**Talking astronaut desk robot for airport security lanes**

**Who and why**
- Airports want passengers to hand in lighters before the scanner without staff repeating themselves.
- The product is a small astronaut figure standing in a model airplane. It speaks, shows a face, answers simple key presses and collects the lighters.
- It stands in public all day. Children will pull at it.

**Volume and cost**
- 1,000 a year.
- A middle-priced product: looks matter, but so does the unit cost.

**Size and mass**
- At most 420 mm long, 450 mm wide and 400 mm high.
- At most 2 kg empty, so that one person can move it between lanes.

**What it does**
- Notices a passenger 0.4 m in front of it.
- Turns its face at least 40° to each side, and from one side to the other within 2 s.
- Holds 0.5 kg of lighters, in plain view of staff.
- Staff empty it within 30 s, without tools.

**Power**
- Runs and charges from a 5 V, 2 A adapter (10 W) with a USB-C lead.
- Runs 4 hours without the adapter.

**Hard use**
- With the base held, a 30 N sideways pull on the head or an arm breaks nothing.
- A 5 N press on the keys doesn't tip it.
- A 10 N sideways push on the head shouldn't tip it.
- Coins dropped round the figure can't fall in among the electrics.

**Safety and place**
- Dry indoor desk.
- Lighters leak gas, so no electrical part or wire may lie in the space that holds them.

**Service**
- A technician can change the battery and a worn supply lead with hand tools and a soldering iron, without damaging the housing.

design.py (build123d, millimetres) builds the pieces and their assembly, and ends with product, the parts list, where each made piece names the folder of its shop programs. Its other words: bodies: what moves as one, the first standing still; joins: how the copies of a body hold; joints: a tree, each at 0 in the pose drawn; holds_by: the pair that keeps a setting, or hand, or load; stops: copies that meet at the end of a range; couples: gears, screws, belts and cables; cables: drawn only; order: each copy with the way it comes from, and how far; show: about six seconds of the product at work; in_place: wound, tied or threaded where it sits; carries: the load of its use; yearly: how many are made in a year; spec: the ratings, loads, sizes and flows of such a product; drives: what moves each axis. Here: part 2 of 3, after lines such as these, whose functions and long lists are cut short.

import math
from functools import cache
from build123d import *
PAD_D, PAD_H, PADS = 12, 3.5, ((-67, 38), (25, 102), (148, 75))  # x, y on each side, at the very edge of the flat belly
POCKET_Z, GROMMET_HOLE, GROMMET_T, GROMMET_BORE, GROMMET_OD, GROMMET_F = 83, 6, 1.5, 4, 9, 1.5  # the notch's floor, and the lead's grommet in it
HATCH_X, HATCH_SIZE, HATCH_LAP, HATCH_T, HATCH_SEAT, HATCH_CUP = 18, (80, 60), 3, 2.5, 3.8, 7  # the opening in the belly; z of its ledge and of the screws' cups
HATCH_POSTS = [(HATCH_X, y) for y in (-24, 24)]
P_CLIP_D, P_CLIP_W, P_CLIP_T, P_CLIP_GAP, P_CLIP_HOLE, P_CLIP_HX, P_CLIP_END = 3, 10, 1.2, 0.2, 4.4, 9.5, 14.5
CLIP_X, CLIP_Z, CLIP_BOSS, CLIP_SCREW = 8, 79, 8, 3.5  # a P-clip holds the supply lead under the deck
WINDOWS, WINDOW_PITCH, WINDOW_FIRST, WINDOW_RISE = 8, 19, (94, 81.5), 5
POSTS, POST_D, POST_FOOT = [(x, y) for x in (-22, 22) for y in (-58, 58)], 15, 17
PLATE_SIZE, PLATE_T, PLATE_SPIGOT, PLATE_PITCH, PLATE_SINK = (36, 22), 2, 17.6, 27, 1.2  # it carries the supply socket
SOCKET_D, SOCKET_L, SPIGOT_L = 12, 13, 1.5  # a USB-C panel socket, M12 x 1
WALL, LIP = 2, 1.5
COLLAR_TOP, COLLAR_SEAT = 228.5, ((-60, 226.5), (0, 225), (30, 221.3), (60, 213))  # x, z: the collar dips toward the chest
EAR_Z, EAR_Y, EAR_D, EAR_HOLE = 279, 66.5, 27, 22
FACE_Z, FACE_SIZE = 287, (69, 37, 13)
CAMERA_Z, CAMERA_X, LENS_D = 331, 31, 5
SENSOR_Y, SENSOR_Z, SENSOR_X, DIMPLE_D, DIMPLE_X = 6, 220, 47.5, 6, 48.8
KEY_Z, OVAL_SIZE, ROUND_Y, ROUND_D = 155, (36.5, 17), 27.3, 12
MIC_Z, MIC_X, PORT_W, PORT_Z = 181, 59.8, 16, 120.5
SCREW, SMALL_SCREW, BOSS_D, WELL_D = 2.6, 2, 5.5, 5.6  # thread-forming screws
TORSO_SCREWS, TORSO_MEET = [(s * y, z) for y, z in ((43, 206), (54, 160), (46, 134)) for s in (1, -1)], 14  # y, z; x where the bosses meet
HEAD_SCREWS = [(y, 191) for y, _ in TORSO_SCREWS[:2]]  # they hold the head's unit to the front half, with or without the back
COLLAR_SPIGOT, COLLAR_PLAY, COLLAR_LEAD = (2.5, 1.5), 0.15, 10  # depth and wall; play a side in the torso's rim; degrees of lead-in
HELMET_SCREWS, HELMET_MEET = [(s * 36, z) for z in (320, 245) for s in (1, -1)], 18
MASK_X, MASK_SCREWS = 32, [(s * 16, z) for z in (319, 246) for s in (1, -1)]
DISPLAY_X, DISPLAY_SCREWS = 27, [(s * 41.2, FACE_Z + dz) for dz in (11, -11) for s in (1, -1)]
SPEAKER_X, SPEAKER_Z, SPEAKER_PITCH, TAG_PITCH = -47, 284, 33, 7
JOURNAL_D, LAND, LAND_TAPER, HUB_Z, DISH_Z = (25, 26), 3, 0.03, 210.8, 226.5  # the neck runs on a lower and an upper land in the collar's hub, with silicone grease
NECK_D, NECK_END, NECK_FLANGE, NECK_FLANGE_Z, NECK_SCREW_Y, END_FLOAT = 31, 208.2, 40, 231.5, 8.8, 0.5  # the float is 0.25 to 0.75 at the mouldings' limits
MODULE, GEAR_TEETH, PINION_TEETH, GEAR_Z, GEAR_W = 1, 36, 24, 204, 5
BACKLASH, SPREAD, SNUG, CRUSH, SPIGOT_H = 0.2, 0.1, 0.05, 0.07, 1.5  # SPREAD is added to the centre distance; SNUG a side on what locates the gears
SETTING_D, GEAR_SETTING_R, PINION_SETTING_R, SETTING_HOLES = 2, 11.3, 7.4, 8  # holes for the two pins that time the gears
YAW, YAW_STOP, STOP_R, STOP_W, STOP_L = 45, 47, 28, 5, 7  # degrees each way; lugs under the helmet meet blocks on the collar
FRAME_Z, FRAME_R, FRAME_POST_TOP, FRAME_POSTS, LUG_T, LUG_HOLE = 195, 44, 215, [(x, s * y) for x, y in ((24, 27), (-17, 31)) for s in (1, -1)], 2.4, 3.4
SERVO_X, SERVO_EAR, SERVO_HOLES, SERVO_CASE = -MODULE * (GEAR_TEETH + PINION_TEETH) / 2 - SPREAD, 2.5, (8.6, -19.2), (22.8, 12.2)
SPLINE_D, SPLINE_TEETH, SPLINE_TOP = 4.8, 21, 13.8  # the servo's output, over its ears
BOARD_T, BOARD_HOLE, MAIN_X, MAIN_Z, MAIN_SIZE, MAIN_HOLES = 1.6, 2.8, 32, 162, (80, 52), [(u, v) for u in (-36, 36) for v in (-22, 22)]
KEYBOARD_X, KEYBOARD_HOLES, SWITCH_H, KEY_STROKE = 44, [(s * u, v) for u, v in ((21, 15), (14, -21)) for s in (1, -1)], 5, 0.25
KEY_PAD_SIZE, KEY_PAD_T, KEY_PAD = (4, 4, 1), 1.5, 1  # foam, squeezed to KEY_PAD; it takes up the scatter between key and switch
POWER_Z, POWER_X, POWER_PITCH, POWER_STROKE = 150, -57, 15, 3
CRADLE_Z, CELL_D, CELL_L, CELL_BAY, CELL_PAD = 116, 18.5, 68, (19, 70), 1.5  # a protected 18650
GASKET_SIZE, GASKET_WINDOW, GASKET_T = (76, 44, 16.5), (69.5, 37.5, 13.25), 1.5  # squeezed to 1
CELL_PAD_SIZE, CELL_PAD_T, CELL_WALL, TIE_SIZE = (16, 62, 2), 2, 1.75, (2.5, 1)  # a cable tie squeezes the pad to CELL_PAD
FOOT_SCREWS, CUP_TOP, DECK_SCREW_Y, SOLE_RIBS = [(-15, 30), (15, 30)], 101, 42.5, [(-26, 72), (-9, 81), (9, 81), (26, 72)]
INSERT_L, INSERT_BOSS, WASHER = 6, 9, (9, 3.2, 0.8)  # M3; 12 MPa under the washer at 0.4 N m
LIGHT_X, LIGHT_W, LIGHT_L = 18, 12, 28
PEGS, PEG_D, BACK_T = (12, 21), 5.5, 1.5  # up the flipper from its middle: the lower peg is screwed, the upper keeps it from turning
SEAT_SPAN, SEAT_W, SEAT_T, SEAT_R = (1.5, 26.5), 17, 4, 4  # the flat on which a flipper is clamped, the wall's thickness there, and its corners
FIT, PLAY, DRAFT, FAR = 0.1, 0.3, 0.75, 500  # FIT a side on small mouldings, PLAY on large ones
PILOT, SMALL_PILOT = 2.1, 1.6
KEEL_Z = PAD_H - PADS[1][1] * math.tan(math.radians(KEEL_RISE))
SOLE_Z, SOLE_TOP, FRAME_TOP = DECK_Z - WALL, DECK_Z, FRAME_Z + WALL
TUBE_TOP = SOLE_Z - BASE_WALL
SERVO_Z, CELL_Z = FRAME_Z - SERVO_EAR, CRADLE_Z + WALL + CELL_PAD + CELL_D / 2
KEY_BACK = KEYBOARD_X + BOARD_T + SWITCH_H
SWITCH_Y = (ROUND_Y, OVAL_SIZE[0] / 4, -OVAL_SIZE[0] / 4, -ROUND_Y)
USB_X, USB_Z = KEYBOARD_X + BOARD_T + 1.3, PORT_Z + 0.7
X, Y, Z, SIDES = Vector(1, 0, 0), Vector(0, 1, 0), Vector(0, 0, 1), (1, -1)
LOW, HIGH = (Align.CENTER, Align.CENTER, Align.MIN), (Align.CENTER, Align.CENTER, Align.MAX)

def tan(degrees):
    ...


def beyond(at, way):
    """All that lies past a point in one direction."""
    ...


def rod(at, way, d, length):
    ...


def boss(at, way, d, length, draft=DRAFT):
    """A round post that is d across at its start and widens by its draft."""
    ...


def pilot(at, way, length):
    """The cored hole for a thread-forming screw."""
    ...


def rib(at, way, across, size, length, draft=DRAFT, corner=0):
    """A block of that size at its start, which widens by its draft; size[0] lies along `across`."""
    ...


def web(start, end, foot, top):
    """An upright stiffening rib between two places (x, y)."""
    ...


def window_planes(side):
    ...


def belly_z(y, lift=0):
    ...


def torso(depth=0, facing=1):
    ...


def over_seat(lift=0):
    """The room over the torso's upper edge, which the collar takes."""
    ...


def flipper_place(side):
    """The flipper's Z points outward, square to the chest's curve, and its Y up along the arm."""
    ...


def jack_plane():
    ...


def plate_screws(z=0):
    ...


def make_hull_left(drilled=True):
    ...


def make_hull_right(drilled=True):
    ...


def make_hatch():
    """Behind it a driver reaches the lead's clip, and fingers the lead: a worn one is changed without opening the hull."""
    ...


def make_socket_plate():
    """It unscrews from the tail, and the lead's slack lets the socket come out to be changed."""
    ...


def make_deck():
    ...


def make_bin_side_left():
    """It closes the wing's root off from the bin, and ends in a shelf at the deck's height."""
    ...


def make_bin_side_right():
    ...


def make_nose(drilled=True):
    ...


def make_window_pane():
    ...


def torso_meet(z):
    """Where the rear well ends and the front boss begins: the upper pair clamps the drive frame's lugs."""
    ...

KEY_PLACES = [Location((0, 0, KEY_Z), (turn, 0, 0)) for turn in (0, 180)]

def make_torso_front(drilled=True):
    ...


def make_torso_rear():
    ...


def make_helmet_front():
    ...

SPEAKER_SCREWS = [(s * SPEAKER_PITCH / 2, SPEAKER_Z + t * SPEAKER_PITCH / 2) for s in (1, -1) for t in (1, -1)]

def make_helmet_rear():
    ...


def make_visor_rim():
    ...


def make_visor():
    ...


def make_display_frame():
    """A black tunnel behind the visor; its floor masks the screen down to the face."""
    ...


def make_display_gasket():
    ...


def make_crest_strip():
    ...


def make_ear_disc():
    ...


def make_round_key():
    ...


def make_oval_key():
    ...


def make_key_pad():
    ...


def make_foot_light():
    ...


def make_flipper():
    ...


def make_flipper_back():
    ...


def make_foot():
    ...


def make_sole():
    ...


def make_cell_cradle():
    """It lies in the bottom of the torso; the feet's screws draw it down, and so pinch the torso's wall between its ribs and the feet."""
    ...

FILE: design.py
def make_cell_pad():
    with BuildPart() as pad:
        with BuildSketch():
            RectangleRounded(*CELL_PAD_SIZE)
        extrude(amount=CELL_PAD_T)
    return pad.part


# ---- Head yaw
def collar_room(by=0):
    """The room over the collar's top, which is dished round the neck."""
    return beyond((0, 0, COLLAR_TOP - by), Z).fuse(boss((0, 0, DISH_Z - by), Z, 66 + by, 3, 60))


def in_torso_rim(by, draft):
    """An upright plug that lies so far inside the torso's upper edge, and narrows downward by its draft."""
    room = (torso(WALL) - over_seat()).faces().sort_by(SortBy.AREA)[-1]
    edge, ends = Wire(room.edges().filter_by(lambda e: e.bounding_box().min.Z > FRAME_Z)), []
    for z in (HUB_Z, COLLAR_TOP + 1):
        points = [Vector(p.X, p.Y, z) - Vector(p.X, p.Y).normalized() * (by + (p.Z - z) * tan(draft)) for p in (edge @ (k / 24) for k in range(24))]
        ends.append(Wire(Edge.make_spline(points, periodic=True, parameters=list(range(25)))))
    return Solid.make_loft(ends, ruled=True)


def make_collar(drilled=True):
    (lower, upper), (depth, thick) = (d / 2 + FIT for d in JOURNAL_D), COLLAR_SPIGOT
    with BuildPart() as collar:
        add([torso() & over_seat(FIT / 4), boss((0, 0, DISH_Z - 1.5 * WALL), Z, 72, 4, 45)])
        add((in_torso_rim(COLLAR_PLAY, COLLAR_LEAD) & over_seat(-depth)) - over_seat(1))  # the spigot that centres it in the torso
        add(collar_room(), mode=Mode.SUBTRACT)
        sensor_pad = rib((SENSOR_X + 5 + FIT, 0, SENSOR_Z - 3), Z, X, (10, 4 * SENSOR_Y - 4), 12)
        posts = [boss((x, y, FRAME_POST_TOP), Z, BOSS_D, COLLAR_TOP - FRAME_POST_TOP) - collar_room(WALL / 2) for x, y in FRAME_POSTS]
        add((torso(WALL) & in_torso_rim(COLLAR_PLAY + thick, -DRAFT)).cut(collar_room(WALL), sensor_pad), mode=Mode.SUBTRACT)
        add(boss((0, 0, HUB_Z), Z, 2 * (lower + WALL), DISH_Z - 1 - HUB_Z, 2))
        add(posts)
        add([rib((x / 2, y / 2, DISH_Z - 1.3), -Z, (x, y, 0), (math.hypot(x, y), 1.5), 7, -DRAFT) for x, y in FRAME_POSTS])  # they tie the posts to the hub
        add([Rot(0, 0, -a * b * YAW_STOP) * rib(((STOP_L + a * (STOP_L + STOP_W)) / 2, b * STOP_R, COLLAR_TOP), -Z, X, (STOP_W, STOP_W), 3) for a in (1, -1) for b in (1, -1)])  # stops
        add([pilot((x, y, FRAME_POST_TOP), Z, 10) for x, y in FRAME_POSTS], mode=Mode.SUBTRACT)
        with BuildSketch(Plane.XZ):  # one core pin forms both lands
            Polygon((0, HUB_Z), (lower, HUB_Z), (lower + LAND_TAPER, HUB_Z + LAND), (upper - LAND_TAPER, DISH_Z - LAND - 0.4), (upper, DISH_Z - 0.4), (upper + 0.4, DISH_Z), (0, DISH_Z),
                    align=None)
        revolve(axis=Axis.Z, mode=Mode.SUBTRACT)
        if drilled:  # each sensor looks out of a dimple
            point = DIMPLE_D / 2 / tan(59)
            for side in SIDES:
                tip = Vector(DIMPLE_X, side * SENSOR_Y, SENSOR_Z)
                add([rod(tip - X * 3, X, 3.1, 8), Solid.make_cone(0, DIMPLE_D / 2, point, Plane(tip, z_dir=X)), rod(tip + X * point, X, DIMPLE_D, 4)], mode=Mode.SUBTRACT)
    return collar.part


def make_neck():
    """It stands on its shoulder, and runs on two lands."""
    top, (lower, upper) = NECK_FLANGE_Z + WALL, (d / 2 for d in JOURNAL_D)
    bore, shoulder = lower - WALL, NECK_D / 2
    with BuildPart() as neck:
        with BuildSketch(Plane.XY.offset(NECK_FLANGE_Z)):
            RectangleRounded(NECK_FLANGE, NECK_FLANGE, 3)
        extrude(amount=WALL)
        with BuildSketch(Plane.XZ):
            Polygon((0, NECK_END), (lower - 0.4, NECK_END), (lower - LAND_TAPER, NECK_END + 0.4), (lower + LAND_TAPER, HUB_Z + LAND), (lower + 0.2, DISH_Z - LAND - 1),
                    (upper - LAND_TAPER, DISH_Z - LAND), (upper, DISH_Z), (shoulder - 0.06, DISH_Z), (shoulder, NECK_FLANGE_Z), (0, NECK_FLANGE_Z), align=None)
        revolve(axis=Axis.Z)
        with BuildSketch(Plane.XZ):
            Polygon((0, NECK_END), (bore, NECK_END), (bore + 0.4, DISH_Z + 0.5), (shoulder - WALL - 0.1, DISH_Z + 3), (shoulder - WALL, top - 0.7), (shoulder - WALL + 0.7, top), (0, top), align=None)
        revolve(axis=Axis.Z, mode=Mode.SUBTRACT)
        add([boss((0, side * NECK_SCREW_Y, NECK_END), Z, 5.2, 10, -DRAFT) for side in (1, -1)])
        add([boss((0, side * NECK_SCREW_Y, NECK_END), Z, PILOT, 10, 0.55) for side in (1, -1)], mode=Mode.SUBTRACT)
        with Locations((lower - 1, 0, NECK_END)):  # keyway
            Box(4, 3 + 2 * FIT, 2, align=LOW, mode=Mode.SUBTRACT)
    return neck.part


def gear_outline(teeth, turn=0):
    """Involute teeth of 20 degrees, each thinned by half the backlash; one tooth points along `turn`."""
    pitch, angle = MODULE * teeth / 2, math.radians(20)
    base, root, tip = pitch * math.cos(angle), pitch - 1.25 * MODULE, pitch + MODULE
    involute = lambda a: math.tan(a) - a
    half = lambda r: (math.pi * MODULE - BACKLASH) / 2 / (2 * pitch) + involute(angle) - involute(math.acos(min(base / r, 1)))
    radii = [root, pitch - 0.6 * MODULE, pitch, pitch + MODULE / 2, tip]
    edges = []
    for k in range(teeth):
        middle, step = math.radians(turn) + 2 * math.pi * k / teeth, 2 * math.pi / teeth
        at = lambda r, a: Vector(r * math.cos(middle + a), r * math.sin(middle + a))
        up, down = [at(r, -half(r)) for r in radii], [at(r, half(r)) for r in radii[::-1]]
        edges += [Edge.make_spline(up), Edge.make_line(up[-1], down[0]), Edge.make_spline(down), Edge.make_line(down[-1], at(root, step - half(root)))]
    return Face(Wire(edges))


def make_neck_gear(drilled=True):
    floor, hub_top = NECK_END - WALL, HUB_Z - END_FLOAT
    with BuildPart() as gear:
        with BuildSketch(Plane.XY.offset(GEAR_Z)):
            add(gear_outline(GEAR_TEETH))
            Circle(MODULE * GEAR_TEETH / 2 - 3.6, mode=Mode.SUBTRACT)
        extrude(amount=GEAR_W)
        with BuildSketch(Plane.XY.offset(floor)):
            Circle(MODULE * GEAR_TEETH / 2 - 2)
            RectangleRounded(17, 12, 5.5, mode=Mode.SUBTRACT)  # the cables' way
            with Locations((0, NECK_SCREW_Y), (0, -NECK_SCREW_Y)):
                Circle(SCREW / 2 + 0.15, mode=Mode.SUBTRACT)
        extrude(amount=WALL)
        with BuildSketch(Plane.XY.offset(floor + WALL)):  # the hub keeps the neck in the collar; three crush ribs centre it
            Circle(JOURNAL_D[0] / 2 + WALL + 2 * FIT)
            Circle(JOURNAL_D[0] / 2 + 2 * FIT, mode=Mode.SUBTRACT)
            with PolarLocations(JOURNAL_D[0] / 2 + 0.5 - CRUSH, 3, 60):
                Circle(0.5)
        extrude(amount=hub_top - floor - WALL)
        with Locations((JOURNAL_D[0] / 2 - 0.5, 0, floor + WALL)):  # key
            Box(2.4, 3, 1.7, align=LOW)
        if drilled:  # the setting hole takes the gate's stub away with it
            add(rod((-GEAR_SETTING_R, 0, floor), Z, SETTING_D, WALL), mode=Mode.SUBTRACT)
    return gear.part


def make_pinion():
    seat, hollow = SERVO_Z + SPLINE_TOP - GEAR_Z, MODULE * PINION_TEETH / 2 - 3
    with BuildPart() as pinion:
        with BuildSketch(Plane.XY.offset(-0.3)):
            add(gear_outline(PINION_TEETH, 180 / PINION_TEETH))
        extrude(amount=GEAR_W + 0.6)
        add(boss((0, 0, GEAR_W + 0.3), -Z, MODULE * (PINION_TEETH - 1), GEAR_W + 1, 55), mode=Mode.INTERSECT)  # the teeth's lead-in
        with BuildSketch(Plane.XY.offset(-0.3)):  # a socket for the servo's spline, and a coring round it
            Circle(hollow)
            Circle(4.2, mode=Mode.SUBTRACT)
            Circle(SPLINE_D / 2 + 0.02)
            with PolarLocations(SPLINE_D / 2, SPLINE_TEETH, 90):
                Rectangle(0.4, 0.28, mode=Mode.SUBTRACT)
        extrude(amount=seat + 0.3, mode=Mode.SUBTRACT)
        add([rod((0, 0, 0), Z, 2.2, GEAR_W), rod((0, 0, seat + 1.6), Z, 2 * hollow, GEAR_W)], mode=Mode.SUBTRACT)
        with PolarLocations(PINION_SETTING_R, SETTING_HOLES):  # one to every third tooth: with the spline's 21 they time the pinion to 1 degree
            Cylinder(SETTING_D / 2, GEAR_W, align=LOW, mode=Mode.SUBTRACT)
    return pinion.part


def frame_well(x, y, grow=0):
    return boss((x, y, FRAME_POST_TOP - WALL + grow * 1.25), -Z, WELL_D + 2 * grow, FRAME_POST_TOP - FRAME_Z - (1 if grow > 1 else -1))


def make_drive_frame(drilled=True):
    (lug_y, lug_z), (_, low_z), lug_end = TORSO_SCREWS[0], HEAD_SCREWS[0], 4.3
    with BuildPart() as frame:
        with BuildSketch(Plane.XY.offset(FRAME_Z)):
            Circle(FRAME_R)
            with Locations((TORSO_MEET + LUG_T / 2 + PLAY, 0)):
                RectangleRounded(8, 2 * lug_y + 11, 0.3, align=(Align.MAX, Align.CENTER))
            Circle(8.5, mode=Mode.SUBTRACT)  # the cables' way
            with Locations((SERVO_X, sum(SERVO_HOLES) / 2)):  # its flanks set the servo's distance from the neck
                Rectangle(SERVO_CASE[1] + 2 * SNUG, SERVO_CASE[0] + 0.5, mode=Mode.SUBTRACT)
            with Locations((-GEAR_SETTING_R, 0)):  # the setting pins pass here
                Circle(SETTING_D / 2, mode=Mode.SUBTRACT)
            with Locations((SERVO_X, 0)):
                SlotCenterPoint((-PINION_SETTING_R / 2, 0), (-PINION_SETTING_R, 0), SETTING_D, mode=Mode.SUBTRACT)
            with Locations((37, 0)):  # for the collar sensors' leads
                SlotOverall(20, 7, rotation=90, mode=Mode.SUBTRACT)
        extrude(amount=WALL)
        add(rib((SERVO_X, sum(SERVO_HOLES) / 2, FRAME_Z), Z, X, (SERVO_CASE[1] + 1, SERVO_CASE[0] - 1), 0.6, -45), mode=Mode.SUBTRACT)  # lead-in
        add([frame_well(x, y, 1.6) for x, y in FRAME_POSTS[:2]])
        for x, y in FRAME_POSTS[2:]:  # sockets locate the frame on the two posts beside the servo
            add(boss((x, y, FRAME_POST_TOP + SPIGOT_H), -Z, WELL_D + 3.2, FRAME_POST_TOP + SPIGOT_H - FRAME_Z - 1))
            add([boss((x, y, FRAME_POST_TOP), Z, BOSS_D + 2 * SNUG, SPIGOT_H), boss((x, y, FRAME_POST_TOP + SPIGOT_H), -Z, BOSS_D + 1, 0.5, -45)], mode=Mode.SUBTRACT)
        add([rib((TORSO_MEET, side * lug_y, lug_z + lug_end), -Z, X, (LUG_T - 0.08, 10), lug_z + lug_end - FRAME_Z - 1, 0.5) for side in SIDES])  # the back's upper screws pass these
        add([rib((TORSO_MEET, side * lug_y, low_z - lug_end), Z, X, (LUG_T - 0.08, 10), FRAME_Z + 1 - low_z + lug_end, 0.5) for side in SIDES])  # and the unit's own screws these
        for side, front, rear in zip(SIDES, FRAME_POSTS[:2], FRAME_POSTS[2:]):  # webs tie each lug to both posts of its side
            add([web((TORSO_MEET, side * (lug_y - 4.6)), front, FRAME_Z + 1, lug_z + 3.8), web((TORSO_MEET + 1.5, side * (lug_y - 6.2)), rear, FRAME_Z + 1, lug_z + 3.3)])
        add([boss((SERVO_X, y, FRAME_Z + 6.5), -Z, 4.1, 6) for y in SERVO_HOLES])
        add([frame_well(x, y) for x, y in FRAME_POSTS], mode=Mode.SUBTRACT)
        add([rod((x, y, FRAME_Z), Z, SCREW + 0.3, 25) for x, y in FRAME_POSTS] + [rod((SERVO_X, y, FRAME_Z), Z, SMALL_PILOT, 7) for y in SERVO_HOLES], mode=Mode.SUBTRACT)
        if drilled:
            add([rod((TORSO_MEET - 3, y, z), X, LUG_HOLE, 6) for y, z in TORSO_SCREWS[:2] + HEAD_SCREWS], mode=Mode.SUBTRACT)  # wide, so that the collar's spigot and seat place the unit
    return frame.part


# ---- Boards
KEYBOARD_OUTLINE = ((10, USB_Z - KEY_Z), (19, -23), (23, -10), (33, -6), (33, 6), (25, 19))  # one side
# The main board's plugs, each at its place on the board; no two are alike in series and number of ways
PLUGS = {"keys": (0, 21.5), "display": (-17, 21.5), "camera": (13.5, 21.5), "sensors": (24.5, 21.5), "speaker": (-35, 12), "cell": (-35, 0), "power": (-35, -12),
         "servo": (35, 11), "light": (35, -11), "microphone": (-28, -22)}


def make_main_board():
    with BuildPart() as board:
        with BuildSketch():
            Rectangle(*MAIN_SIZE)
            with Locations(*MAIN_HOLES):
                Circle(BOARD_HOLE / 2, mode=Mode.SUBTRACT)
        extrude(amount=BOARD_T)
    return board.part


def make_key_board():
    with BuildPart() as board:
        with BuildSketch():
            Polygon(*KEYBOARD_OUTLINE, *[(-u, v) for u, v in KEYBOARD_OUTLINE[::-1]], align=None)
            with Locations(*KEYBOARD_HOLES):
                Circle(BOARD_HOLE / 2, mode=Mode.SUBTRACT)
        extrude(amount=BOARD_T)
    return board.part


# ---- Bought parts
def make_screw(d, length, tapping=True):
    head, high = (1.9 * d, 0.83 * d) if tapping else {2: (4, 1.6), 3: (5.6, 2.4)}[d]
    tip = (0.1 * d, 0.8 * d) if tapping else (0.38 * d, 0.12 * d)
    with BuildPart() as screw:
        with BuildSketch(Plane.XZ):
            Polygon((0, -length), (tip[0], -length), (d / 2, tip[1] - length), (d / 2, 0), (head / 2, 0), (head / 2, 0.52 * high), (head / 3, high), (0, high), align=None)
        revolve(axis=Axis.Z)
        with BuildSketch(Plane.XY.offset(high)):
            Rectangle(d, d / 4)
            Rectangle(d / 4, d)
        extrude(amount=-0.55 * high, mode=Mode.SUBTRACT)
    return screw.part


def make_ring(outer, inner, height, z=0):
    with BuildPart() as ring:
        with BuildSketch(Plane.XY.offset(z)):
            Circle(outer / 2)
            Circle(inner / 2, mode=Mode.SUBTRACT)
        extrude(amount=height)
    return ring.part


def make_pad():
    with BuildPart() as pad:
        Cone(0.42 * PAD_D, PAD_D / 2, PAD_H, align=HIGH)
    return pad.part


def make_supply_socket():
    """USB-C receptacle in a threaded barrel; its flange lies on z = 0."""
    with BuildPart() as socket:
        Cylinder(7.5, 1.5, align=LOW)
        Cylinder(SOCKET_D / 2, SOCKET_L - 3, align=HIGH)
        Box(6, 1, SOCKET_L, align=HIGH)
        with BuildSketch(Plane.XY.offset(1.5)):
            SlotOverall(8.34, 2.56)
            Rectangle(6.7, 0.7, mode=Mode.SUBTRACT)
        extrude(amount=-6.2, mode=Mode.SUBTRACT)
    return socket.part


PANEL_NUT_D = 12  # thread, major diameter
PANEL_NUT_PITCH = 1  # thread pitch
PANEL_NUT_AF = 14  # width across flats
PANEL_NUT_T = 2  # thickness


def make_panel_nut_nut():
    r, c = PANEL_NUT_D / 2, 0.2 * PANEL_NUT_PITCH  # thread drawn at its major diameter, with a small lead-in
    rise = 0.052 * PANEL_NUT_AF  # the corners are turned off at 30 degrees on the outer face
    with BuildPart() as nut:
        with BuildSketch(Plane.XZ):
            with BuildLine():
                Polyline((r + c, 0), (0.58 * PANEL_NUT_AF, 0), (0.58 * PANEL_NUT_AF, PANEL_NUT_T - rise), (0.49 * PANEL_NUT_AF, PANEL_NUT_T), (r + c, PANEL_NUT_T), (r, PANEL_NUT_T - c), (r, c), close=True)
            make_face()
        revolve(axis=Axis.Z)
        with BuildSketch():
            RegularPolygon(PANEL_NUT_AF / 2, 6, major_radius=False)
        extrude(amount=PANEL_NUT_T, mode=Mode.INTERSECT)
    return nut.part


def make_lead_clip():
    """The lower leg's underside lies on z = 0; the lead runs along Y."""
    r, bend = (P_CLIP_D + P_CLIP_T) / 2, 1 + P_CLIP_T / 2
    middle, leg = r + P_CLIP_T / 2, 1.5 * P_CLIP_T + P_CLIP_GAP
    fall = math.degrees(math.asin((middle - leg - bend) / (r + bend)))
    knee = (r + bend) * math.cos(math.radians(fall))
    with BuildPart() as clip:
        with BuildLine(Plane.XZ) as path:
            Line((P_CLIP_END, P_CLIP_T / 2), (0, P_CLIP_T / 2))
            CenterArc((0, middle), r, -90, -270 - fall)
            CenterArc((knee, leg + bend), bend, 180 - fall, 90 + fall)
            Line((knee, leg), (P_CLIP_END, leg))
        with BuildSketch(Plane((P_CLIP_END, 0, P_CLIP_T / 2), Y, -X)):
            Rectangle(P_CLIP_W, P_CLIP_T)
        sweep(path=path.line)
        with Locations((P_CLIP_HX, 0)):
            Cylinder(P_CLIP_HOLE / 2, 10, mode=Mode.SUBTRACT)
        fillet(clip.edges().filter_by(Axis.Z).group_by(Axis.X)[-1], 0.4 * P_CLIP_W)
    return clip.part


def make_grommet():
    """The floor's upper face lies on z = 0."""
    with BuildPart() as grommet:
        with Locations((0, 0, GROMMET_F / 2), (0, 0, -GROMMET_T - GROMMET_F / 2)):
            Cylinder(GROMMET_OD / 2, GROMMET_F)
        fillet(grommet.edges(), 0.4 * GROMMET_F)
        Cylinder(GROMMET_HOLE / 2, GROMMET_T, align=HIGH)
        Hole(GROMMET_BORE / 2)
    return grommet.part


def make_led():
    with BuildPart() as led:
        Cylinder(1.9, 1, align=LOW)
        Cylinder(1.5, 3.66, align=LOW)
        with Locations((0, 0, 3.66)):
            Sphere(1.5)
        with Locations((-1.25, 0), (1.25, 0)):
            Box(0.5, 0.5, 4, align=HIGH)
    return led.part


def make_servo_case():
    """The ears' underside lies on z = 0, the output on the Z axis."""
    middle = sum(SERVO_HOLES) / 2
    with BuildPart() as case:
        with Locations((middle, 0, 6.8)):
            Box(*SERVO_CASE, 22.7, align=HIGH)
        fillet(case.edges().filter_by(Axis.Z), 0.6)
        with BuildSketch():
            with Locations((middle, 0)):
                RectangleRounded(32.3, SERVO_CASE[1], 1)
            with Locations(*[(x, 0) for x in SERVO_HOLES]):
                Circle(1.1, mode=Mode.SUBTRACT)
        extrude(amount=SERVO_EAR)
        add([rod((0, 0, 6.8), Z, 11.6, 4), rod((-6.6, 0, 6.8), Z, 5.6, 4)])
        add(rod((0, 0, 8.8), Z, 4.9, 2), mode=Mode.SUBTRACT)
    return case.part


def make_servo_output():
    with BuildPart() as output:
        add(rod((0, 0, SPLINE_TOP), -Z, SPLINE_D, 5))
        with Locations((0, 0, SPLINE_TOP)):
            with PolarLocations(SPLINE_D / 2, SPLINE_TEETH):
                Box(0.48, 0.32, 2.8, align=HIGH, mode=Mode.SUBTRACT)
            Cylinder(1, 4.5, align=HIGH, mode=Mode.SUBTRACT)
    return output.part


def make_speaker_frame():
    with BuildPart() as frame:
        with BuildSketch(Plane.XZ):
            Polygon((0, -8), (16.5, -8), (17.9, 0), (17.9, 0.8), (17, 0.8), (15.6, -7.2), (0, -7.2), align=None)
        revolve(axis=Axis.Z)
        with Locations((0, 0, -3.8)):
            with PolarLocations(16.7, 4):
                Box(12, 15.5, 4, mode=Mode.SUBTRACT)
        with BuildSketch():
            RectangleRounded(40, 40, 3.4)
            Circle(17, mode=Mode.SUBTRACT)
            with GridLocations(SPEAKER_PITCH, SPEAKER_PITCH, 2, 2):
                Circle(1.6, mode=Mode.SUBTRACT)
        extrude(amount=0.8)
        add([rod((0, 0, -8), -Z, 28, 2), rod((0, 0, -16), -Z, 28, 2), rod((0, 0, -8), -Z, 10, 10)])
    return frame.part


def make_speaker_insulator():
    with BuildPart() as insulator:
        with Locations((0, -18, -8)):
            Box(11, 7.6, 1, align=HIGH)
    return insulator.part


def make_speaker_tag():
    with BuildPart() as tag:
        with Locations((0, -21, -9)):
            Box(2.4, 5, 0.4, align=HIGH)
    return tag.part


def make_speaker_cone():
    with BuildPart() as cone:
        with BuildSketch(Plane.XZ):
            Polygon((0, -2.8), (5.6, -4.7), (13.3, 0.8), (15, 1.9), (16.5, 0.8), (19.5, 0.8), (19.5, 2), (17.5, 2), (17.5, 1.2), (16.6, 1.2), (15, 2.3), (13.2, 1.2), (5.6, -4.3), (0, -2.4), align=None)
        revolve(axis=Axis.Z)
    return cone.part


def make_display_board():
    with BuildPart() as board:
        with BuildSketch():
            RectangleRounded(88, 50, 3)
            with Locations(*[(y, z - FACE_Z) for y, z in DISPLAY_SCREWS]):
                Circle(1.15, mode=Mode.SUBTRACT)
        extrude(amount=-1.2)
        with Locations((0, -19, -1.2)):  # socket
            Box(14, 4.5, 4.2, align=HIGH)
    return board.part


def make_display_screen():
    with BuildPart() as screen:
        Box(76, 45, 4, align=LOW)
    return screen.part


def make_camera():
    with BuildPart() as camera:
        Box(8.5, 8, 4, align=HIGH)
        Cylinder(LENS_D / 2, 7.5, align=LOW)
        with Locations((0, 0, 7.5)):
            Cone(0.8, 2, 0.8, align=HIGH, mode=Mode.SUBTRACT)
    return camera.part


def make_microphone():
    with BuildPart() as microphone:
        Cylinder(3.65, 4.3, align=HIGH)
        Cylinder(1, 0.8, align=HIGH, mode=Mode.SUBTRACT)
    return microphone.part


def make_cell():
    with BuildPart() as cell:
        Cylinder(CELL_D / 2, CELL_L)
        fillet(cell.edges().filter_by(GeomType.CIRCLE), 1)
    return cell.part


def make_cell_tie():
    """It runs under the cradle's floor, up its walls and over the cell: a loop of 79, which leaves 70 of tail to draw it tight."""
    x, wall_top, r = CELL_BAY[0] / 2 + CELL_WALL + FIT, CRADLE_Z + WALL + 11, CELL_D / 2
    leaves = math.acos(r / math.hypot(x, wall_top - CELL_Z)) + math.atan2(wall_top - CELL_Z, x)
    u, z = r * math.cos(leaves), CELL_Z + r * math.sin(leaves)
    with BuildPart() as tie:
        with BuildSketch(Plane.XZ):
            with BuildLine():
                Polyline((u, z), (x, wall_top), (x, CRADLE_Z), (-x, CRADLE_Z), (-x, wall_top), (-u, z))
                ThreePointArc((-u, z), (0, CELL_Z + r), (u, z))
            inside = make_face()
            offset(amount=TIE_SIZE[1])
            add(inside, mode=Mode.SUBTRACT)
        extrude(amount=TIE_SIZE[0] / 2, both=True)
        with Locations((0, 0, CELL_Z + r + 0.2)):  # its head
            Box(5, 4.7, 3.6, align=LOW)
    return tie.part


TACT_SWITCH_W = 6  # body, both ways
TACT_SWITCH_H = 5  # height of the button's top over the board
TACT_SWITCH_HB = 3.5  # height of the body over the board
TACT_SWITCH_BUTTON = 3.5  # button diameter
TACT_SWITCH_RIM = 5  # height of the button's round part; below H if a square head for a cap stands on it
TACT_SWITCH_SQ = 0.0  # side of the square head, 0 if none
TACT_SWITCH_PX = 8  # terminals apart along x, middle of hole or pad
TACT_SWITCH_PY = 4.5  # terminals apart along y
TACT_SWITCH_LEG = 0.7  # terminal width
TACT_SWITCH_PIN = 0  # terminal length below the board's top, 0 for surface mount
TACT_SWITCH_SPAN = 9  # width over the terminals


def make_tact_switch_body():
    side, pin = TACT_SWITCH_W / 2, TACT_SWITCH_PX / 2
    leg = [(side - 0.3, 1), (side - 0.3, 1.3), (side + 0.7, 1.3), (side + 0.7, 0.3), (TACT_SWITCH_SPAN / 2, 0.3), (TACT_SWITCH_SPAN / 2, 0), (side + 0.4, 0), (side + 0.4, 1)]
    if TACT_SWITCH_PIN:  # kinked, so that it holds in the board until it is soldered
        leg = [(side - 0.3, 1), (side - 0.3, 1.3), (pin + 0.15, 1.3), (pin + 0.15, 0), (TACT_SWITCH_SPAN / 2, -1), (pin + 0.15, -2), (pin + 0.1, -TACT_SWITCH_PIN),
               (pin - 0.1, -TACT_SWITCH_PIN), (pin - 0.15, -2), (TACT_SWITCH_SPAN / 2 - 0.3, -1), (pin - 0.15, 0), (pin - 0.15, 1)]
    with BuildPart() as body:
        with Locations((0, 0, (TACT_SWITCH_HB - 0.4) / 2)):
            Box(TACT_SWITCH_W, TACT_SWITCH_W, TACT_SWITCH_HB - 0.4)
        with Locations((0, 0, TACT_SWITCH_HB - 0.2)):
            Box(TACT_SWITCH_W - 0.3, TACT_SWITCH_W - 0.3, 0.4)  # the steel cover
        with Locations(*[(s * 0.38 * TACT_SWITCH_W, t * 0.38 * TACT_SWITCH_W, TACT_SWITCH_HB + 0.1) for s in (-1, 1) for t in (-1, 1)]):
            Cylinder(0.07 * TACT_SWITCH_W, 0.2)  # the pegs that rivet it on
        with Locations((0, 0, TACT_SWITCH_HB)):
            Cylinder(TACT_SWITCH_BUTTON / 2 + 0.1, 2.6, mode=Mode.SUBTRACT)
        for y in (-TACT_SWITCH_PY / 2, TACT_SWITCH_PY / 2):
            with BuildSketch(Plane.XZ.offset(y)):
                with BuildLine():
                    Polyline(*leg, close=True)
                make_face()
                mirror(about=Plane.YZ)
            extrude(amount=TACT_SWITCH_LEG / 2, both=True)
    return body.part


def make_tact_switch_button():
    with BuildPart() as button:
        with Locations((0, 0, TACT_SWITCH_HB - 0.8)):
            Cylinder(TACT_SWITCH_BUTTON / 2, TACT_SWITCH_RIM - TACT_SWITCH_HB + 0.8, align=(Align.CENTER, Align.CENTER, Align.MIN))
        chamfer(button.faces().sort_by(Axis.Z)[-1].edges(), 0.15)
        if TACT_SWITCH_SQ:
            with Locations((0, 0, (TACT_SWITCH_RIM + TACT_SWITCH_H) / 2)):
                Box(TACT_SWITCH_SQ, TACT_SWITCH_SQ, TACT_SWITCH_H - TACT_SWITCH_RIM)  # a cap presses onto it
    return button.part


def make_power_switch():
    with BuildPart() as body:
        with BuildSketch():
            SlotOverall(19.5, 5.7)
            with GridLocations(POWER_PITCH, 1, 2, 1):
                Circle(1.1, mode=Mode.SUBTRACT)
        extrude(amount=-0.4)
        Box(10.5, 5.7, 5, align=HIGH)
        with Locations(*[(x, 0, -5) for x in (-3, 0, 3)]):
            Box(0.5, 1.6, 3, align=HIGH)
        Box(3 + POWER_STROKE, 3.1, 3, align=HIGH, mode=Mode.SUBTRACT)
    return body.part


def make_power_slider():
    with BuildPart() as slider:
        with Locations((-POWER_STROKE / 2, 0, -3)):
            Box(3, 3, 12, align=LOW)
    return slider.part


def make_usb_socket():
    """USB micro-B receptacle; its mouth lies on z = 0."""
    with BuildPart() as socket:
        Box(7.5, 2.6, 5, align=LOW)
        Box(6.85, 1.8, 4.2, align=LOW, mode=Mode.SUBTRACT)
    return socket.part


def make_usb_plug():
    """USB micro-B plug; its grip's front lies on z = 0."""
    with BuildPart() as plug:
        with BuildSketch():
            RectangleRounded(14.5, 7, 2)
        extrude(amount=-18)
        add(rib((0, 0, -18), -Z, X, (9.5, 6), 7, -6, 2))
        Box(6.85, 1.84, 5.4, align=LOW)
    return plug.part


def aimed(at, way, across=None):
    """A place whose Z points that way."""
    return Plane(origin=at, x_dir=across, z_dir=way).location


def driven(at, way):
    """The place of a screw that is driven that way."""
    return aimed(at, -Vector(way))


MAIN_PLACE = aimed((MAIN_X, 0, MAIN_Z), -X, -Y)
SERVO_PLACE = aimed((SERVO_X, 0, SERVO_Z), Z, Y)
SPEAKER_PLACE = aimed((SPEAKER_X, 0, SPEAKER_Z), -X, -Y)
DISPLAY_PLACE = aimed((DISPLAY_X, 0, FACE_Z), X, Y)
POWER_PLACE = aimed((POWER_X, 0, POWER_Z), -X, -Y)
SWITCH_PLACES = [aimed((KEYBOARD_X + BOARD_T, y, KEY_Z), X, Z) for y in SWITCH_Y]
FOOT_PLACES = [Rot(0, 0, turn) for turn in (0, 180)]
CLIP_PLACE = aimed((CLIP_X, 0, CLIP_Z), -Z, Y)
HERE = Location()

if __name__ == "__main__":
    pane, pad, led, ear_disc = make_window_pane(), make_pad(), make_led(), make_ear_disc()
    flipper, flipper_back, foot, sole = make_flipper(), make_flipper_back(), make_foot(), make_sole()
    round_key, key_pad, key_switch, key_button = make_round_key(), make_key_pad(), make_tact_switch_body(), make_tact_switch_button()
    long_screw, screw = make_screw(SCREW, 10), make_screw(SCREW, 8)
    small_screw, servo_screw, deck_screw = make_screw(SMALL_SCREW, 6), make_screw(SMALL_SCREW, 8), make_screw(3, 10, False)
    washer, insert = make_ring(*WASHER), make_ring(4, 3, INSERT_L, -INSERT_L)
    washer_z = -BACK_T - SEAT_T - WASHER[2]
    assembly = Compound(children=[
        HERE * make_hull_left(),  # Hull left-1
        HERE * make_hull_right(),  # Hull right-1
        HERE * make_deck(),  # Deck-1
        HERE * make_bin_side_left(),  # Bin side left-1
        HERE * make_bin_side_right(),  # Bin side right-1
        HERE * make_nose(),  # Nose-1
        *[plane.location * pane for side in SIDES for plane in window_planes(side)],  # Window pane
        *[Pos(x, side * y, PAD_H) * pad for side in SIDES for x, y in PADS],  # Pad
        jack_plane().location * make_socket_plate(),  # Socket plate-1
        jack_plane().offset(PLATE_T).location * make_supply_socket(),  # Supply socket-1
        driven(jack_plane().offset(-SPIGOT_L).origin, jack_plane().z_dir) * make_panel_nut_nut(),  # Socket nut-1
        *[aimed(at, jack_plane().z_dir) * small_screw for at in plate_screws(PLATE_T - PLATE_SINK)],  # Plate screw
        *[driven((x, y, belly_z(y)), Z) * long_screw for x, y in POSTS],  # Post screw

        HERE * make_hatch(),  # Hatch-1
        *[driven((x, y, KEEL_Z + HATCH_T), Z) * long_screw for x, y in HATCH_POSTS],  # Hatch screw
        Pos(USB_X, 0, POCKET_Z) * make_grommet(),  # Lead grommet-1
        CLIP_PLACE * make_lead_clip(),  # Lead clip-1
        CLIP_PLACE * Pos(P_CLIP_HX, 0, 2 * P_CLIP_T + P_CLIP_GAP) * make_screw(CLIP_SCREW, 13),  # Clip screw-1
        *[driven((0, side * DECK_SCREW_Y, TUBE_TOP), Z) * washer for side in SIDES],  # Deck washer
        *[driven((0, side * DECK_SCREW_Y, TUBE_TOP - WASHER[2]), Z) * deck_screw for side in SIDES],  # Deck screw
        *[place * foot for place in FOOT_PLACES],  # Foot
        *[place * sole for place in FOOT_PLACES],  # Sole
        *[aimed((0, side * DECK_SCREW_Y, SOLE_Z), -Z) * insert for side in SIDES],  # Insert
        *[driven((x, side * y, CUP_TOP - WALL), Z) * screw for side in SIDES for x, y in FOOT_SCREWS],  # Foot screw
        HERE * make_torso_front(),  # Torso front-1
        HERE * make_torso_rear(),  # Torso rear-1
        *[driven((torso_meet(z)[0] - WALL, y, z), X) * long_screw for y, z in TORSO_SCREWS],  # Torso screw
        *[flipper_place(side) * flipper for side in SIDES],  # Flipper
        *[flipper_place(side) * flipper_back for side in SIDES],  # Flipper back
        *[flipper_place(side) * Pos(0, PEGS[0], washer_z) * washer for side in SIDES],  # Flipper washer
        *[flipper_place(side) * driven((0, PEGS[0], washer_z), Z) * screw for side in SIDES],  # Flipper screw
        HERE * make_cell_cradle(),  # Cell cradle-1
        Pos(0, 0, CRADLE_Z + WALL) * make_cell_pad(),  # Cell pad-1
        aimed((0, 0, CELL_Z), Y) * make_cell(),  # Cell-1
        HERE * make_cell_tie(),  # Cell tie-1
        HERE * make_foot_light(),  # Foot light-1
        aimed((LIGHT_X, 0, CRADLE_Z + WALL + 1), -Z, Y) * led,  # Foot LED-1
        *[place * round_key for place in KEY_PLACES],  # Round key
        KEY_PLACES[0] * make_oval_key(),  # Oval key-1
        *[aimed((KEY_BACK + KEY_PAD - KEY_PAD_T, y, KEY_Z), X, Y) * key_pad for y in SWITCH_Y],  # Key pad
        aimed((KEYBOARD_X, 0, KEY_Z), X, Y) * make_key_board(),  # Key board-1
        *[place * key_switch for place in SWITCH_PLACES],  # Key switch
        *[place * key_button for place in SWITCH_PLACES],  # Key switch button
        *[driven((KEYBOARD_X, u, KEY_Z + v), X) * screw for u, v in KEYBOARD_HOLES],  # Key board screw
        aimed((USB_X, 0, USB_Z), Z, Y) * make_usb_socket(),  # USB socket-1
        aimed((USB_X, 0, USB_Z - 1.2), Z, Y) * make_usb_plug(),  # USB plug-1
        aimed((MIC_X, 0, MIC_Z), X) * make_microphone(),  # Microphone-1
        MAIN_PLACE * make_main_board(),  # Main board-1
        *[driven((MAIN_X - BOARD_T, u, MAIN_Z + v), X) * screw for u, v in MAIN_HOLES],  # Main board screw
        POWER_PLACE * make_power_switch(),  # Power switch-1
        POWER_PLACE * make_power_slider(),  # Power slider-1
        *[driven((POWER_X + 0.4, side * POWER_PITCH / 2, POWER_Z), -X) * small_screw for side in SIDES],  # Switch screw
        HERE * make_collar(),  # Collar-1
        aimed((SENSOR_X - 1, SENSOR_Y, SENSOR_Z), X, Y) * led,  # Infrared sender-1
        aimed((SENSOR_X - 1, -SENSOR_Y, SENSOR_Z), X, Y) * led,  # Infrared receiver-1
        HERE * make_drive_frame(),  # Drive frame-1
        *[driven((x, y, FRAME_POST_TOP - WALL), Z) * screw for x, y in FRAME_POSTS],  # Frame screw
        *[driven((TORSO_MEET - LUG_T / 2, y, z), X) * long_screw for y, z in HEAD_SCREWS],  # Head screw
        SERVO_PLACE * make_servo_case(),  # Servo case-1
        SERVO_PLACE * make_servo_output(),  # Servo output-1
        *[driven((SERVO_X, y, SERVO_Z), Z) * servo_screw for y in SERVO_HOLES],  # Servo screw
        Pos(SERVO_X, 0, GEAR_Z) * make_pinion(),  # Pinion-1
        driven((SERVO_X, 0, SERVO_Z + SPLINE_TOP + 1.6), -Z) * make_screw(2, 5, False),  # Pinion screw-1
        HERE * make_neck(),  # Neck-1
        HERE * make_neck_gear(),  # Neck gear-1
        *[driven((0, side * NECK_SCREW_Y, NECK_END - WALL), Z) * screw for side in SIDES],  # Gear screw
        HERE * make_helmet_front(),  # Helmet front-1
        HERE * make_helmet_rear(),  # Helmet rear-1
        *[driven((HELMET_MEET - WALL, y, z), X) * screw for y, z in HELMET_SCREWS],  # Helmet screw
        HERE * make_crest_strip(),  # Crest strip-1
        *[aimed((0, side * EAR_Y, EAR_Z), Y * side) * ear_disc for side in SIDES],  # Ear disc
        HERE * make_visor_rim(),  # Visor rim-1
        HERE * make_visor(),  # Visor-1
        HERE * make_display_frame(),  # Display frame-1
        *[driven((MASK_X, y, z), X) * screw for y, z in MASK_SCREWS],  # Display frame screw
        aimed((MASK_X - GASKET_T, 0, FACE_Z), X, Y) * make_display_gasket(),  # Display gasket-1
        DISPLAY_PLACE * make_display_board(),  # Display board-1
        DISPLAY_PLACE * make_display_screen(),  # Display screen-1
        *[driven((DISPLAY_X - 1.2, y, z), X) * small_screw for y, z in DISPLAY_SCREWS],  # Display screw
        aimed((CAMERA_X, 0, CAMERA_Z), X, Y) * make_camera(),  # Camera-1
        SPEAKER_PLACE * make_speaker_frame(),  # Speaker frame-1
        SPEAKER_PLACE * make_ring(30, 14, 6, -16),  # Speaker magnet-1
        SPEAKER_PLACE * make_speaker_insulator(),  # Speaker insulator-1
        *[SPEAKER_PLACE * Pos(side * TAG_PITCH / 2, 0, 0) * make_speaker_tag() for side in SIDES],  # Speaker tag
        SPEAKER_PLACE * make_speaker_cone(),  # Speaker cone-1
        *[driven((SPEAKER_X, y, z), -X) * screw for y, z in SPEAKER_SCREWS],  # Speaker screw
    ])


def made(name, finish="white plastic", material="ABS"):
    return {name: {"folder": name.lower().replace(" ", "_"), "material": material, "finish": finish}}


def bought(name, what, finish, material, grams, **more):
    return {name: {"bought": what, "finish": finish, "material": material, "grams": grams, **more}}


def copies(name, count):
    return [f"{name}-{k + 1}" for k in range(count)]


def put(what, way=None, travel=40):
    step = {"put": [what] if isinstance(what, str) else what}
    return step if way is None else {**step, "from": list(way), "travel": travel}


def plug(name):
    """Where a lead leaves its plug on the main board."""
    u, v = PLUGS[name]
    return ["base", [MAIN_X - BOARD_T - 5, -u, MAIN_Z + v], [-1, 0, 0]]


def lead(d, colour, *through):
    return {"d": d, "finish": f"{colour} plastic", "through": list(through)}


def wires(d, colours, across, spread, *through, plug_pitch=1.25):
    """Single wires side by side, from their plug to terminals that lie `spread` apart."""
    runs, steps = [], [Z * plug_pitch, *[across * (d + 0.3)] * (len(through) - 2), across * spread]
    for k, colour in enumerate(colours):
        runs.append(lead(d, colour, *[[body, list(Vector(at) + step * (k - (len(colours) - 1) / 2)), way] for (body, at, way), step in zip(through, steps)]))
    return runs


def up_the_neck(x):
    return [["base", [x, 0, FRAME_Z], [0, 0, 1]], ["head", [x, 0, NECK_END + 4], [0, 0, 1]], ["head", [x, 0, NECK_FLANGE_Z + 6], [0, 0, 1]]]


SERVO = "hobby servo micro 13 g, metal gears, 180 degrees, 3.5 to 6 V, 0.18 N m at 4.8 V"
SPEAKER = "full-range loudspeaker 40 x 40 x 18, 8 ohm, 2 W"
SPEAKER_PARTS = ["Speaker frame-1", "Speaker magnet-1", "Speaker cone-1", "Speaker insulator-1", *copies("Speaker tag", 2)]
DISPLAY = "colour TFT display module 3.2 inch, SPI, 3.3 V 0.3 W"
TACT = "tactile switch 6 x 6 x 5, surface mount, 1.6 N"
LARGE_WASHER = "large or penny washer ISO7093 M3, 9 x 0.8, zinc steel"
SLIDE = "slide switch SPDT with mounting ears, 3 mm travel, 30 V 0.5 A"
# A finger tips the oval key onto one of its two switches, and each key squeezes its pad by some 0.4 before the switch moves
KEYS = {"left key": ("Round key-1", [1]), "oval key": ("Oval key-1", [2, 3]), "right key": ("Round key-2", [4])}
PAIR = ("red", "black")
UP, DOWN, FORE, AFT, LEFT, RIGHT = (0, 0, 1), (0, 0, -1), (1, 0, 0), (-1, 0, 0), (0, 1, 0), (0, -1, 0)
INWARD = [tuple(-Plane(flipper_place(side)).z_dir) for side in SIDES]
PANES = list(zip(copies("Window pane", 2 * WINDOWS), window_planes(1) + window_planes(-1)))

product = {
    "name": "Astronaut desk robot on an airplane base",
    "yearly": 1000,
    "pieces": {
        **made("Hull left"), **made("Hull right"), **made("Deck"), **made("Bin side left"), **made("Bin side right"),
        **made("Socket plate"), **made("Hatch"), **made("Nose", "clear", "PC"), **made("Window pane", "black plastic", "PC"),
        **made("Torso front"), **made("Torso rear"), **made("Collar", "black plastic"), **made("Round key"), **made("Oval key"), **made("Key pad", "black foam", "foam"),
        **made("Flipper"), **made("Flipper back"), **made("Foot"), **made("Sole"), **made("Foot light", "#ff5f8a plastic", "PC"),
        **made("Cell cradle"), **made("Cell pad", "black foam", "foam"), **made("Drive frame", "black plastic"), **made("Neck", material="acetal (POM)"),
        **made("Neck gear", "#e9e2cf plastic", "acetal (POM)"), **made("Pinion", "#d8c9a0 plastic", "PA6"),
        **made("Helmet front"), **made("Helmet rear"), **made("Crest strip", "#85868a plastic"), **made("Ear disc", "#85868a plastic"),
        **made("Visor", "clear", "PC"), **made("Visor rim", "chrome"), **made("Display frame", "black plastic"), **made("Display gasket", "black foam", "foam"),
        **made("Main board", "green", "FR4"), **made("Key board", "green", "FR4"),
        **bought("Servo case", SERVO, "black plastic", "pa6, glass-filled", 12.7),
        **bought("Servo output", SERVO, "brass", "brass", 0.7, threads=[{"male": False, "d": 2, "pitch": 0.4, "from": [0, 0, SPLINE_TOP], "to": [0, 0, SPLINE_TOP - 4.5]}]),
        **bought("Speaker frame", SPEAKER, "zinc steel", "zinc steel", 27), **bought("Speaker magnet", SPEAKER, "black ferrite", "hard ferrite", 16),
        **bought("Speaker cone", SPEAKER, "black paper", "paper", 0.8),
        **bought("Speaker insulator", SPEAKER, "white plastic", "pa6", 0.1), **bought("Speaker tag", SPEAKER, "brass", "brass", 0.04),
        **bought("Display board", DISPLAY, "#1d4f91 plastic", "glass epoxy board", 12), **bought("Display screen", DISPLAY, "#b5e3f7 plastic", "glass", 24),
        **bought("Camera", "camera module 8.5 x 8, 2 megapixel, USB, 3.3 V 0.3 W", "black plastic", "pc", 1),
        **bought("Microphone", "electret microphone capsule 6 x 2.7 in a rubber boot, with leads, -42 dB", "black rubber", "rubber", 0.4),
        **bought("Cell", "lithium-ion cell 18650, 3.7 V 3400 mAh, with protection board, NTC thermistor and 3-pin plug", "#1f6fd0 plastic", "steel", 48),
        **bought("Cell tie", "cable tie 2.5 x 160, nylon, 80 N", "white plastic", "pa66", 0.45, flexible=True),
        **bought("Key switch", TACT, "black plastic", "pa6", 0.25), **bought("Key switch button", TACT, "grey plastic", "pom", 0.03),
        **bought("Power switch", SLIDE, "nickel", "steel", 1), **bought("Power slider", SLIDE, "black plastic", "pom", 0.2),
        **bought("USB socket", "USB micro-B receptacle with through-hole legs, 5 V 2 A", "nickel", "stainless steel 304", 0.3),
        **bought("USB plug", "USB plug, micro-B, moulded on its lead, 5 V 2 A", "white plastic", "pvc", 2.7),
        **bought("Supply socket", "USB-C panel socket M12 x 1, 5 V 3 A, with 5k1 pull-downs and two solder tags", "black plastic", "pa6", 2.5,
                 threads=[{"male": True, "d": SOCKET_D, "pitch": 1, "from": [0, 0, 0], "to": [0, 0, 3 - SOCKET_L]}]),
        **bought("Socket nut", "thin panel nut M12x1, hexagon 14, 2 thick, brass", "nickel", "brass", 1.1,
                 threads=[{"male": False, "d": PANEL_NUT_D, "pitch": PANEL_NUT_PITCH, "from": [0, 0, 0], "to": [0, 0, PANEL_NUT_T]}]),
        **bought("Lead clip", "nylon P-clip 3 mm, 10 wide, M4, black", "black plastic", "pa6", 0.5, flexible=True),
        **bought("Lead grommet", "rubber grommet for a 6 mm hole, 6 x 4, 1.5 mm panel", "black rubber", "rubber", 0.2, flexible=True),
        "Foot LED": {"bought": "LED 3", "finish": "red plastic"},
        **bought("Infrared sender", "infrared LED 3 mm, 940 nm, 20 mA", "#30303c plastic", "epoxy", 0.1),
        **bought("Infrared receiver", "infrared phototransistor 3 mm, 940 nm", "#30303c plastic", "epoxy", 0.1),
        "Pad": {"bought": f"FOOT {PAD_D}x{PAD_H}"}, "Insert": {"bought": f"INSERT M3x{INSERT_L}"},
        **bought("Flipper washer", LARGE_WASHER, "zinc steel", "mild steel", 0.35),
        **bought("Deck washer", LARGE_WASHER, "zinc steel", "mild steel", 0.35),  # captive on its screw
        "Deck screw": {"bought": "ISO7045 M3x10"}, "Pinion screw": {"bought": "ISO7045 M2x5"},  # both have a dry nylon patch, since liquid lockers crack ABS
        **{f"{name} screw": {"bought": "TAPPING 2.6x10"} for name in ("Post", "Hatch", "Torso", "Head")},
        **{f"{name} screw": {"bought": "TAPPING 2.6x8"} for name in ("Foot", "Flipper", "Key board", "Main board", "Frame", "Gear", "Helmet", "Display frame", "Speaker")},
        "Clip screw": {"bought": "TAPPING 3.5x13"}, "Servo screw": {"bought": "TAPPING 2x8"},
        **{f"{name} screw": {"bought": "TAPPING 2x6"} for name in ("Switch", "Display", "Plate")},
    },
    "bodies": {
        "base": ["Hull left-1"],
        "head": ["Neck-1", "Neck gear-1", "Helmet front-1", "Helmet rear-1", "Crest strip-1", "Visor-1", "Visor rim-1", "Display frame-1", "Display gasket-1",
                 "Display board-1", "Display screen-1", "Camera-1", *SPEAKER_PARTS,
                 *copies("Ear disc", 2), *copies("Gear screw", 2), *copies("Helmet screw", 4),
                 *copies("Display frame screw", 4), *copies("Display screw", 4), *copies("Speaker screw", 4)],
        "pinion": ["Pinion-1", "Servo output-1", "Pinion screw-1"],
        "slider": ["Power slider-1"],
        **{name: [cap, *[f"{part}-{k}" for k in switches for part in ("Key pad", "Key switch button")]] for name, (cap, switches) in KEYS.items()},
    },
    "joins": [
        ["Hull left-1", "Hull right-1", "glue"], ["Bin side left-1", "Hull left-1", "glue"], ["Bin side right-1", "Hull right-1", "glue"],
        ["Nose-1", "Hull left-1", "snap"], ["Nose-1", "Hull right-1", "snap"],  # staff pull it off forward to empty the bin
        *[[pane, "Hull left-1" if plane.origin.Y > 0 else "Hull right-1", "glue"] for pane, plane in PANES],
        *[[f"Pad-{k + 1}", "Hull left-1" if k < len(PADS) else "Hull right-1", "glue"] for k in range(2 * len(PADS))],
        *[[f"Insert-{k}", f"Sole-{k}", "press"] for k in (1, 2)],  # knurled, and melted into their holes
        *[[f"Key pad-{k}", cap, "glue"] for cap, switches in KEYS.values() for k in switches],
        *[join for k in (1, 2) for join in ([f"Flipper-{k}", f"Flipper back-{k}", "glue"], [f"Ear disc-{k}", "Helmet front-1", "glue"])],
        *[[switch, "Key board-1", "solder"] for switch in copies("Key switch", 4) + ["USB socket-1"]],
        ["USB plug-1", "USB socket-1", "press"],  # the plug's own spring latches hold it
        ["Lead grommet-1", "Deck-1", "snap"],
        ["Neck gear-1", "Neck-1", "press"], ["Microphone-1", "Torso front-1", "press"], ["Cell tie-1", "Cell-1", "tie"], ["Cell tie-1", "Cell cradle-1", "tie"],
        ["Cell pad-1", "Cell cradle-1", "glue"], ["Foot LED-1", "Cell cradle-1", "glue"], ["Foot light-1", "Torso front-1", "glue"],
        ["Infrared sender-1", "Collar-1", "glue"], ["Infrared receiver-1", "Collar-1", "glue"],
        ["Visor rim-1", "Helmet front-1", "glue"], ["Visor-1", "Display frame-1", "glue"], ["Crest strip-1", "Helmet front-1", "glue"],
        ["Camera-1", "Helmet front-1", "glue"], ["Display gasket-1", "Display frame-1", "glue"],
    ],
    "joints": [
        {"name": "head yaw", "type": "hinge", "on": "base", "moves": "head", "at": [0, 0, DISH_Z], "axis": [0, 0, 1], "range": [-YAW, YAW]},
        {"name": "servo", "type": "hinge", "on": "base", "moves": "pinion", "at": [SERVO_X, 0, GEAR_Z], "axis": [0, 0, 1]},
        {"name": "power", "type": "slide", "on": "base", "moves": "slider", "at": [POWER_X, 0, POWER_Z], "axis": [0, -1, 0], "range": [0, POWER_STROKE],
         "holds_by": ["Power slider-1", "Power switch-1"]},
        *[{"name": name, "type": "slide", "on": "base", "moves": name, "at": [KEY_BACK, sum(SWITCH_Y[k - 1] for k in switches) / len(switches), KEY_Z],
           "axis": [-1, 0, 0], "range": [0, KEY_STROKE]} for name, (_, switches) in KEYS.items()],
    ],
    "stops": [
        *[{"joint": "power", "at": at, "between": ["Power slider-1", "Power switch-1"]} for at in (0, POWER_STROKE)],
        *[stop for name, (cap, (k, *_)) in KEYS.items() for stop in (
            {"joint": name, "at": 0, "between": [cap, "Torso front-1"]},
            {"joint": name, "at": KEY_STROKE, "between": [f"Key switch button-{k}", f"Key switch-{k}"]})],
    ],
    "couples": [{"follows": "servo", "drive": "head yaw", "ratio": -GEAR_TEETH / PINION_TEETH, "between": ["Pinion-1", "Neck gear-1"]}],
    # On its 4.8 V the servo stalls at 0.18 N m and runs at a third of that; the gears give 36 : 24 and lose a tenth. The neck's journal takes 0.01 N m.
    # A hand turns it backward without harm: at the head's stops it stands at 71 of its 90 degrees, more than a tooth from its own end.
    "drives": [{"joint": "head yaw", "by": ["Servo case-1", "Servo output-1"], "rated": 0.08, "peak": 0.24, "speed": 60, "brake": False}],
    "carries": [{"on": ["Hull left-1", "Hull right-1"], "newtons": 5}],
    # Rails
    #   VBUS  5 V, 2 A: USB adapter, USB-C socket in the tail, lead to the USB plug, key board, ribbon, resettable fuse and clamp diode on the main board
    #   VBAT  3.0 to 4.2 V, 3400 mAh: protected cell with thermistor; charged at 0.25 A by the TP4056
    #   VSYS  2.7 to 4.7 V: VBUS through a diode or else the cell, behind a MOSFET that the power switch works; 2.8 A for a moment, in a stall on an empty cell
    #   5V    5.1 V, 1.2 A: MT3608 step-up converter from VSYS; 0.8 A of it for the stalled servo
    #   3V3   3.3 V, 0.5 A: TLV62569 step-down converter from 5V
    #   3V0A  3.0 V, 5 mA: AP2127K low-noise regulator from 3V3, for the microphone alone
    #   At work it takes 2.5 W from the cell, which gives 11 Wh down to 3.3 V: 4.4 hours.
    # Loads, each on a JST plug that fits no other socket of the main board
    #   servo       GH 3; 5V through a MOSFET that the ESP32-S3 turns off when the shunt shows over 0.5 A for half a second; its potentiometer is the encoder
    #   speaker     PH 2; PAM8302A on VSYS, 0.3 A at full volume; through the neck
    #   display     GH 9; 3V3, SPI. Camera: GH 5; 3V3, USB. Both through the neck
    #   keys        GH 8; four inputs and VBUS on the ribbon. Cell: XH 3. Power switch: ZH 2
    #   microphone  SH 2; MAX9814 with its own bias and 50 dB of gain: speech at 1 m gives the controller 50 mV
    #   sensors     GH 4; infrared sender pulsed by an output; the receiver's collector (red) on 3V3, its emitter on an analogue input with 10k to ground,
    #               read with the sender on and off. Foot LED: GH 2; on 3V3, as the power light
    "cables": [
        # Slack on both sides of the clip lets the socket come 80 out of the tail, and the figure lift 40 off the deck.
        lead(3, "white", ["base", list(jack_plane().offset(PLATE_T - SOCKET_L).origin), list(-jack_plane().z_dir)], ["base", [-90, 25, 40], [0.3, 0.6, -1]],
             ["base", [-70, 10, 12], [0.6, -1, 0]], ["base", [-50, -28, 35], [0.4, 0, 1]], ["base", [-30, -5, 70], [1, 0.7, 0.6]],
             *[["base", [CLIP_X + side * P_CLIP_W / 2, 0, CLIP_Z - P_CLIP_T - P_CLIP_D / 2], FORE] for side in (-1, 1)],
             ["base", [24, 0, 60], DOWN], ["base", [35, 0, 36], FORE], ["base", [USB_X, 0, 60], UP], ["base", [USB_X, 0, POCKET_Z], UP], ["base", [USB_X, 0, USB_Z - 26.2], UP]),
        lead(1.2, "grey", ["base", [KEYBOARD_X + BOARD_T + 2, 0, KEY_Z + 19], UP], ["base", [42, 0, 189], [-1, 0, 1]], ["base", [31, 0, 191.5], AFT], ["base", [20, 0, 188], DOWN],
             [*plug("keys")[:2], FORE]),
        lead(2.5, "blue", plug("display"), ["base", [12, 9, 186], [-1, -1, 0.5]], *up_the_neck(4), ["head", [8, 0, 258], [0.4, 0, 1]], ["head", [DISPLAY_X - 5.4, 0, FACE_Z - 19], FORE]),
        lead(2, "black", plug("camera"), ["base", [8, -10, 185], [-1, 1, 0.4]], *up_the_neck(0), ["head", [3, 0, 300], [0.2, 0, 1]], ["head", [CAMERA_X - 4, 0, CAMERA_Z], FORE]),
        # A service loop in the helmet
        *wires(1, PAIR, Y, TAG_PITCH, plug("speaker"), ["base", [2, 14, 180], [-0.5, -1, 0.6]], *up_the_neck(-4), ["head", [-6, 10, 275], [0, 0.3, 1]], ["head", [-15, 18, 315], AFT],
               ["head", [-22, 12, 285], DOWN], ["head", [SPEAKER_X + 9.4, 0, SPEAKER_Z - 22], AFT], plug_pitch=2),
        *wires(1, ("brown", "red", "orange"), Z, 1.1, plug("servo"), ["base", [4, -14, 168], [-0.6, 1, 0]], ["base", [-14, 16, 172], [-1, 0.6, 0.3]],
               ["base", [-26, 17, 179], [-1, -0.6, 0.2]], ["base", [SERVO_X, SERVO_CASE[1] / 2, SERVO_Z - 11.9], RIGHT]),
        *wires(1.4, ("red", "white", "black"), X + Z * 0.5, 2, plug("cell"), ["base", [8, 36, 154], [-0.6, 0.2, -1]], ["base", [0, 39.2, 140], DOWN],
               ["base", [0, CELL_L / 2, CELL_Z + 5], RIGHT], plug_pitch=2.5),
        # A service loop in the torso
        *wires(1, ("yellow", "black"), Y + Z, 3, plug("power"), ["base", [12, 20, 149], RIGHT], ["base", [10, -25, 150], RIGHT], ["base", [-3, -38, 152], AFT],
               ["base", [-14, -20, 154], LEFT], ["base", [-14, 22, 156], LEFT], ["base", [-24, 34, 155], AFT], ["base", [-33, 18, 152], RIGHT],
               ["base", [POWER_X + 8, -1.5, POWER_Z], AFT], plug_pitch=1.5),
        *[wire for side in SIDES for wire in wires(
            0.8, ("green", "black" if side > 0 else "red"), Y, 2.5, plug("sensors"), ["base", [19, -22 + 1.2 * side, 188], UP], ["base", [29, -15 + 3 * side, 191.5], [1, 0.8, 0]],
            ["base", [37, side * SENSOR_Y, FRAME_TOP], UP], ["base", [37.5, side * SENSOR_Y, SENSOR_Z - 8], UP], ["base", [SENSOR_X - 5, side * SENSOR_Y, SENSOR_Z], FORE])],
        *wires(0.8, PAIR, Y, 2.5, plug("light"), ["base", [17, -18, 140], [0, 1, -1]], ["base", [LIGHT_X, 0, CRADLE_Z + WALL + 5], DOWN]),
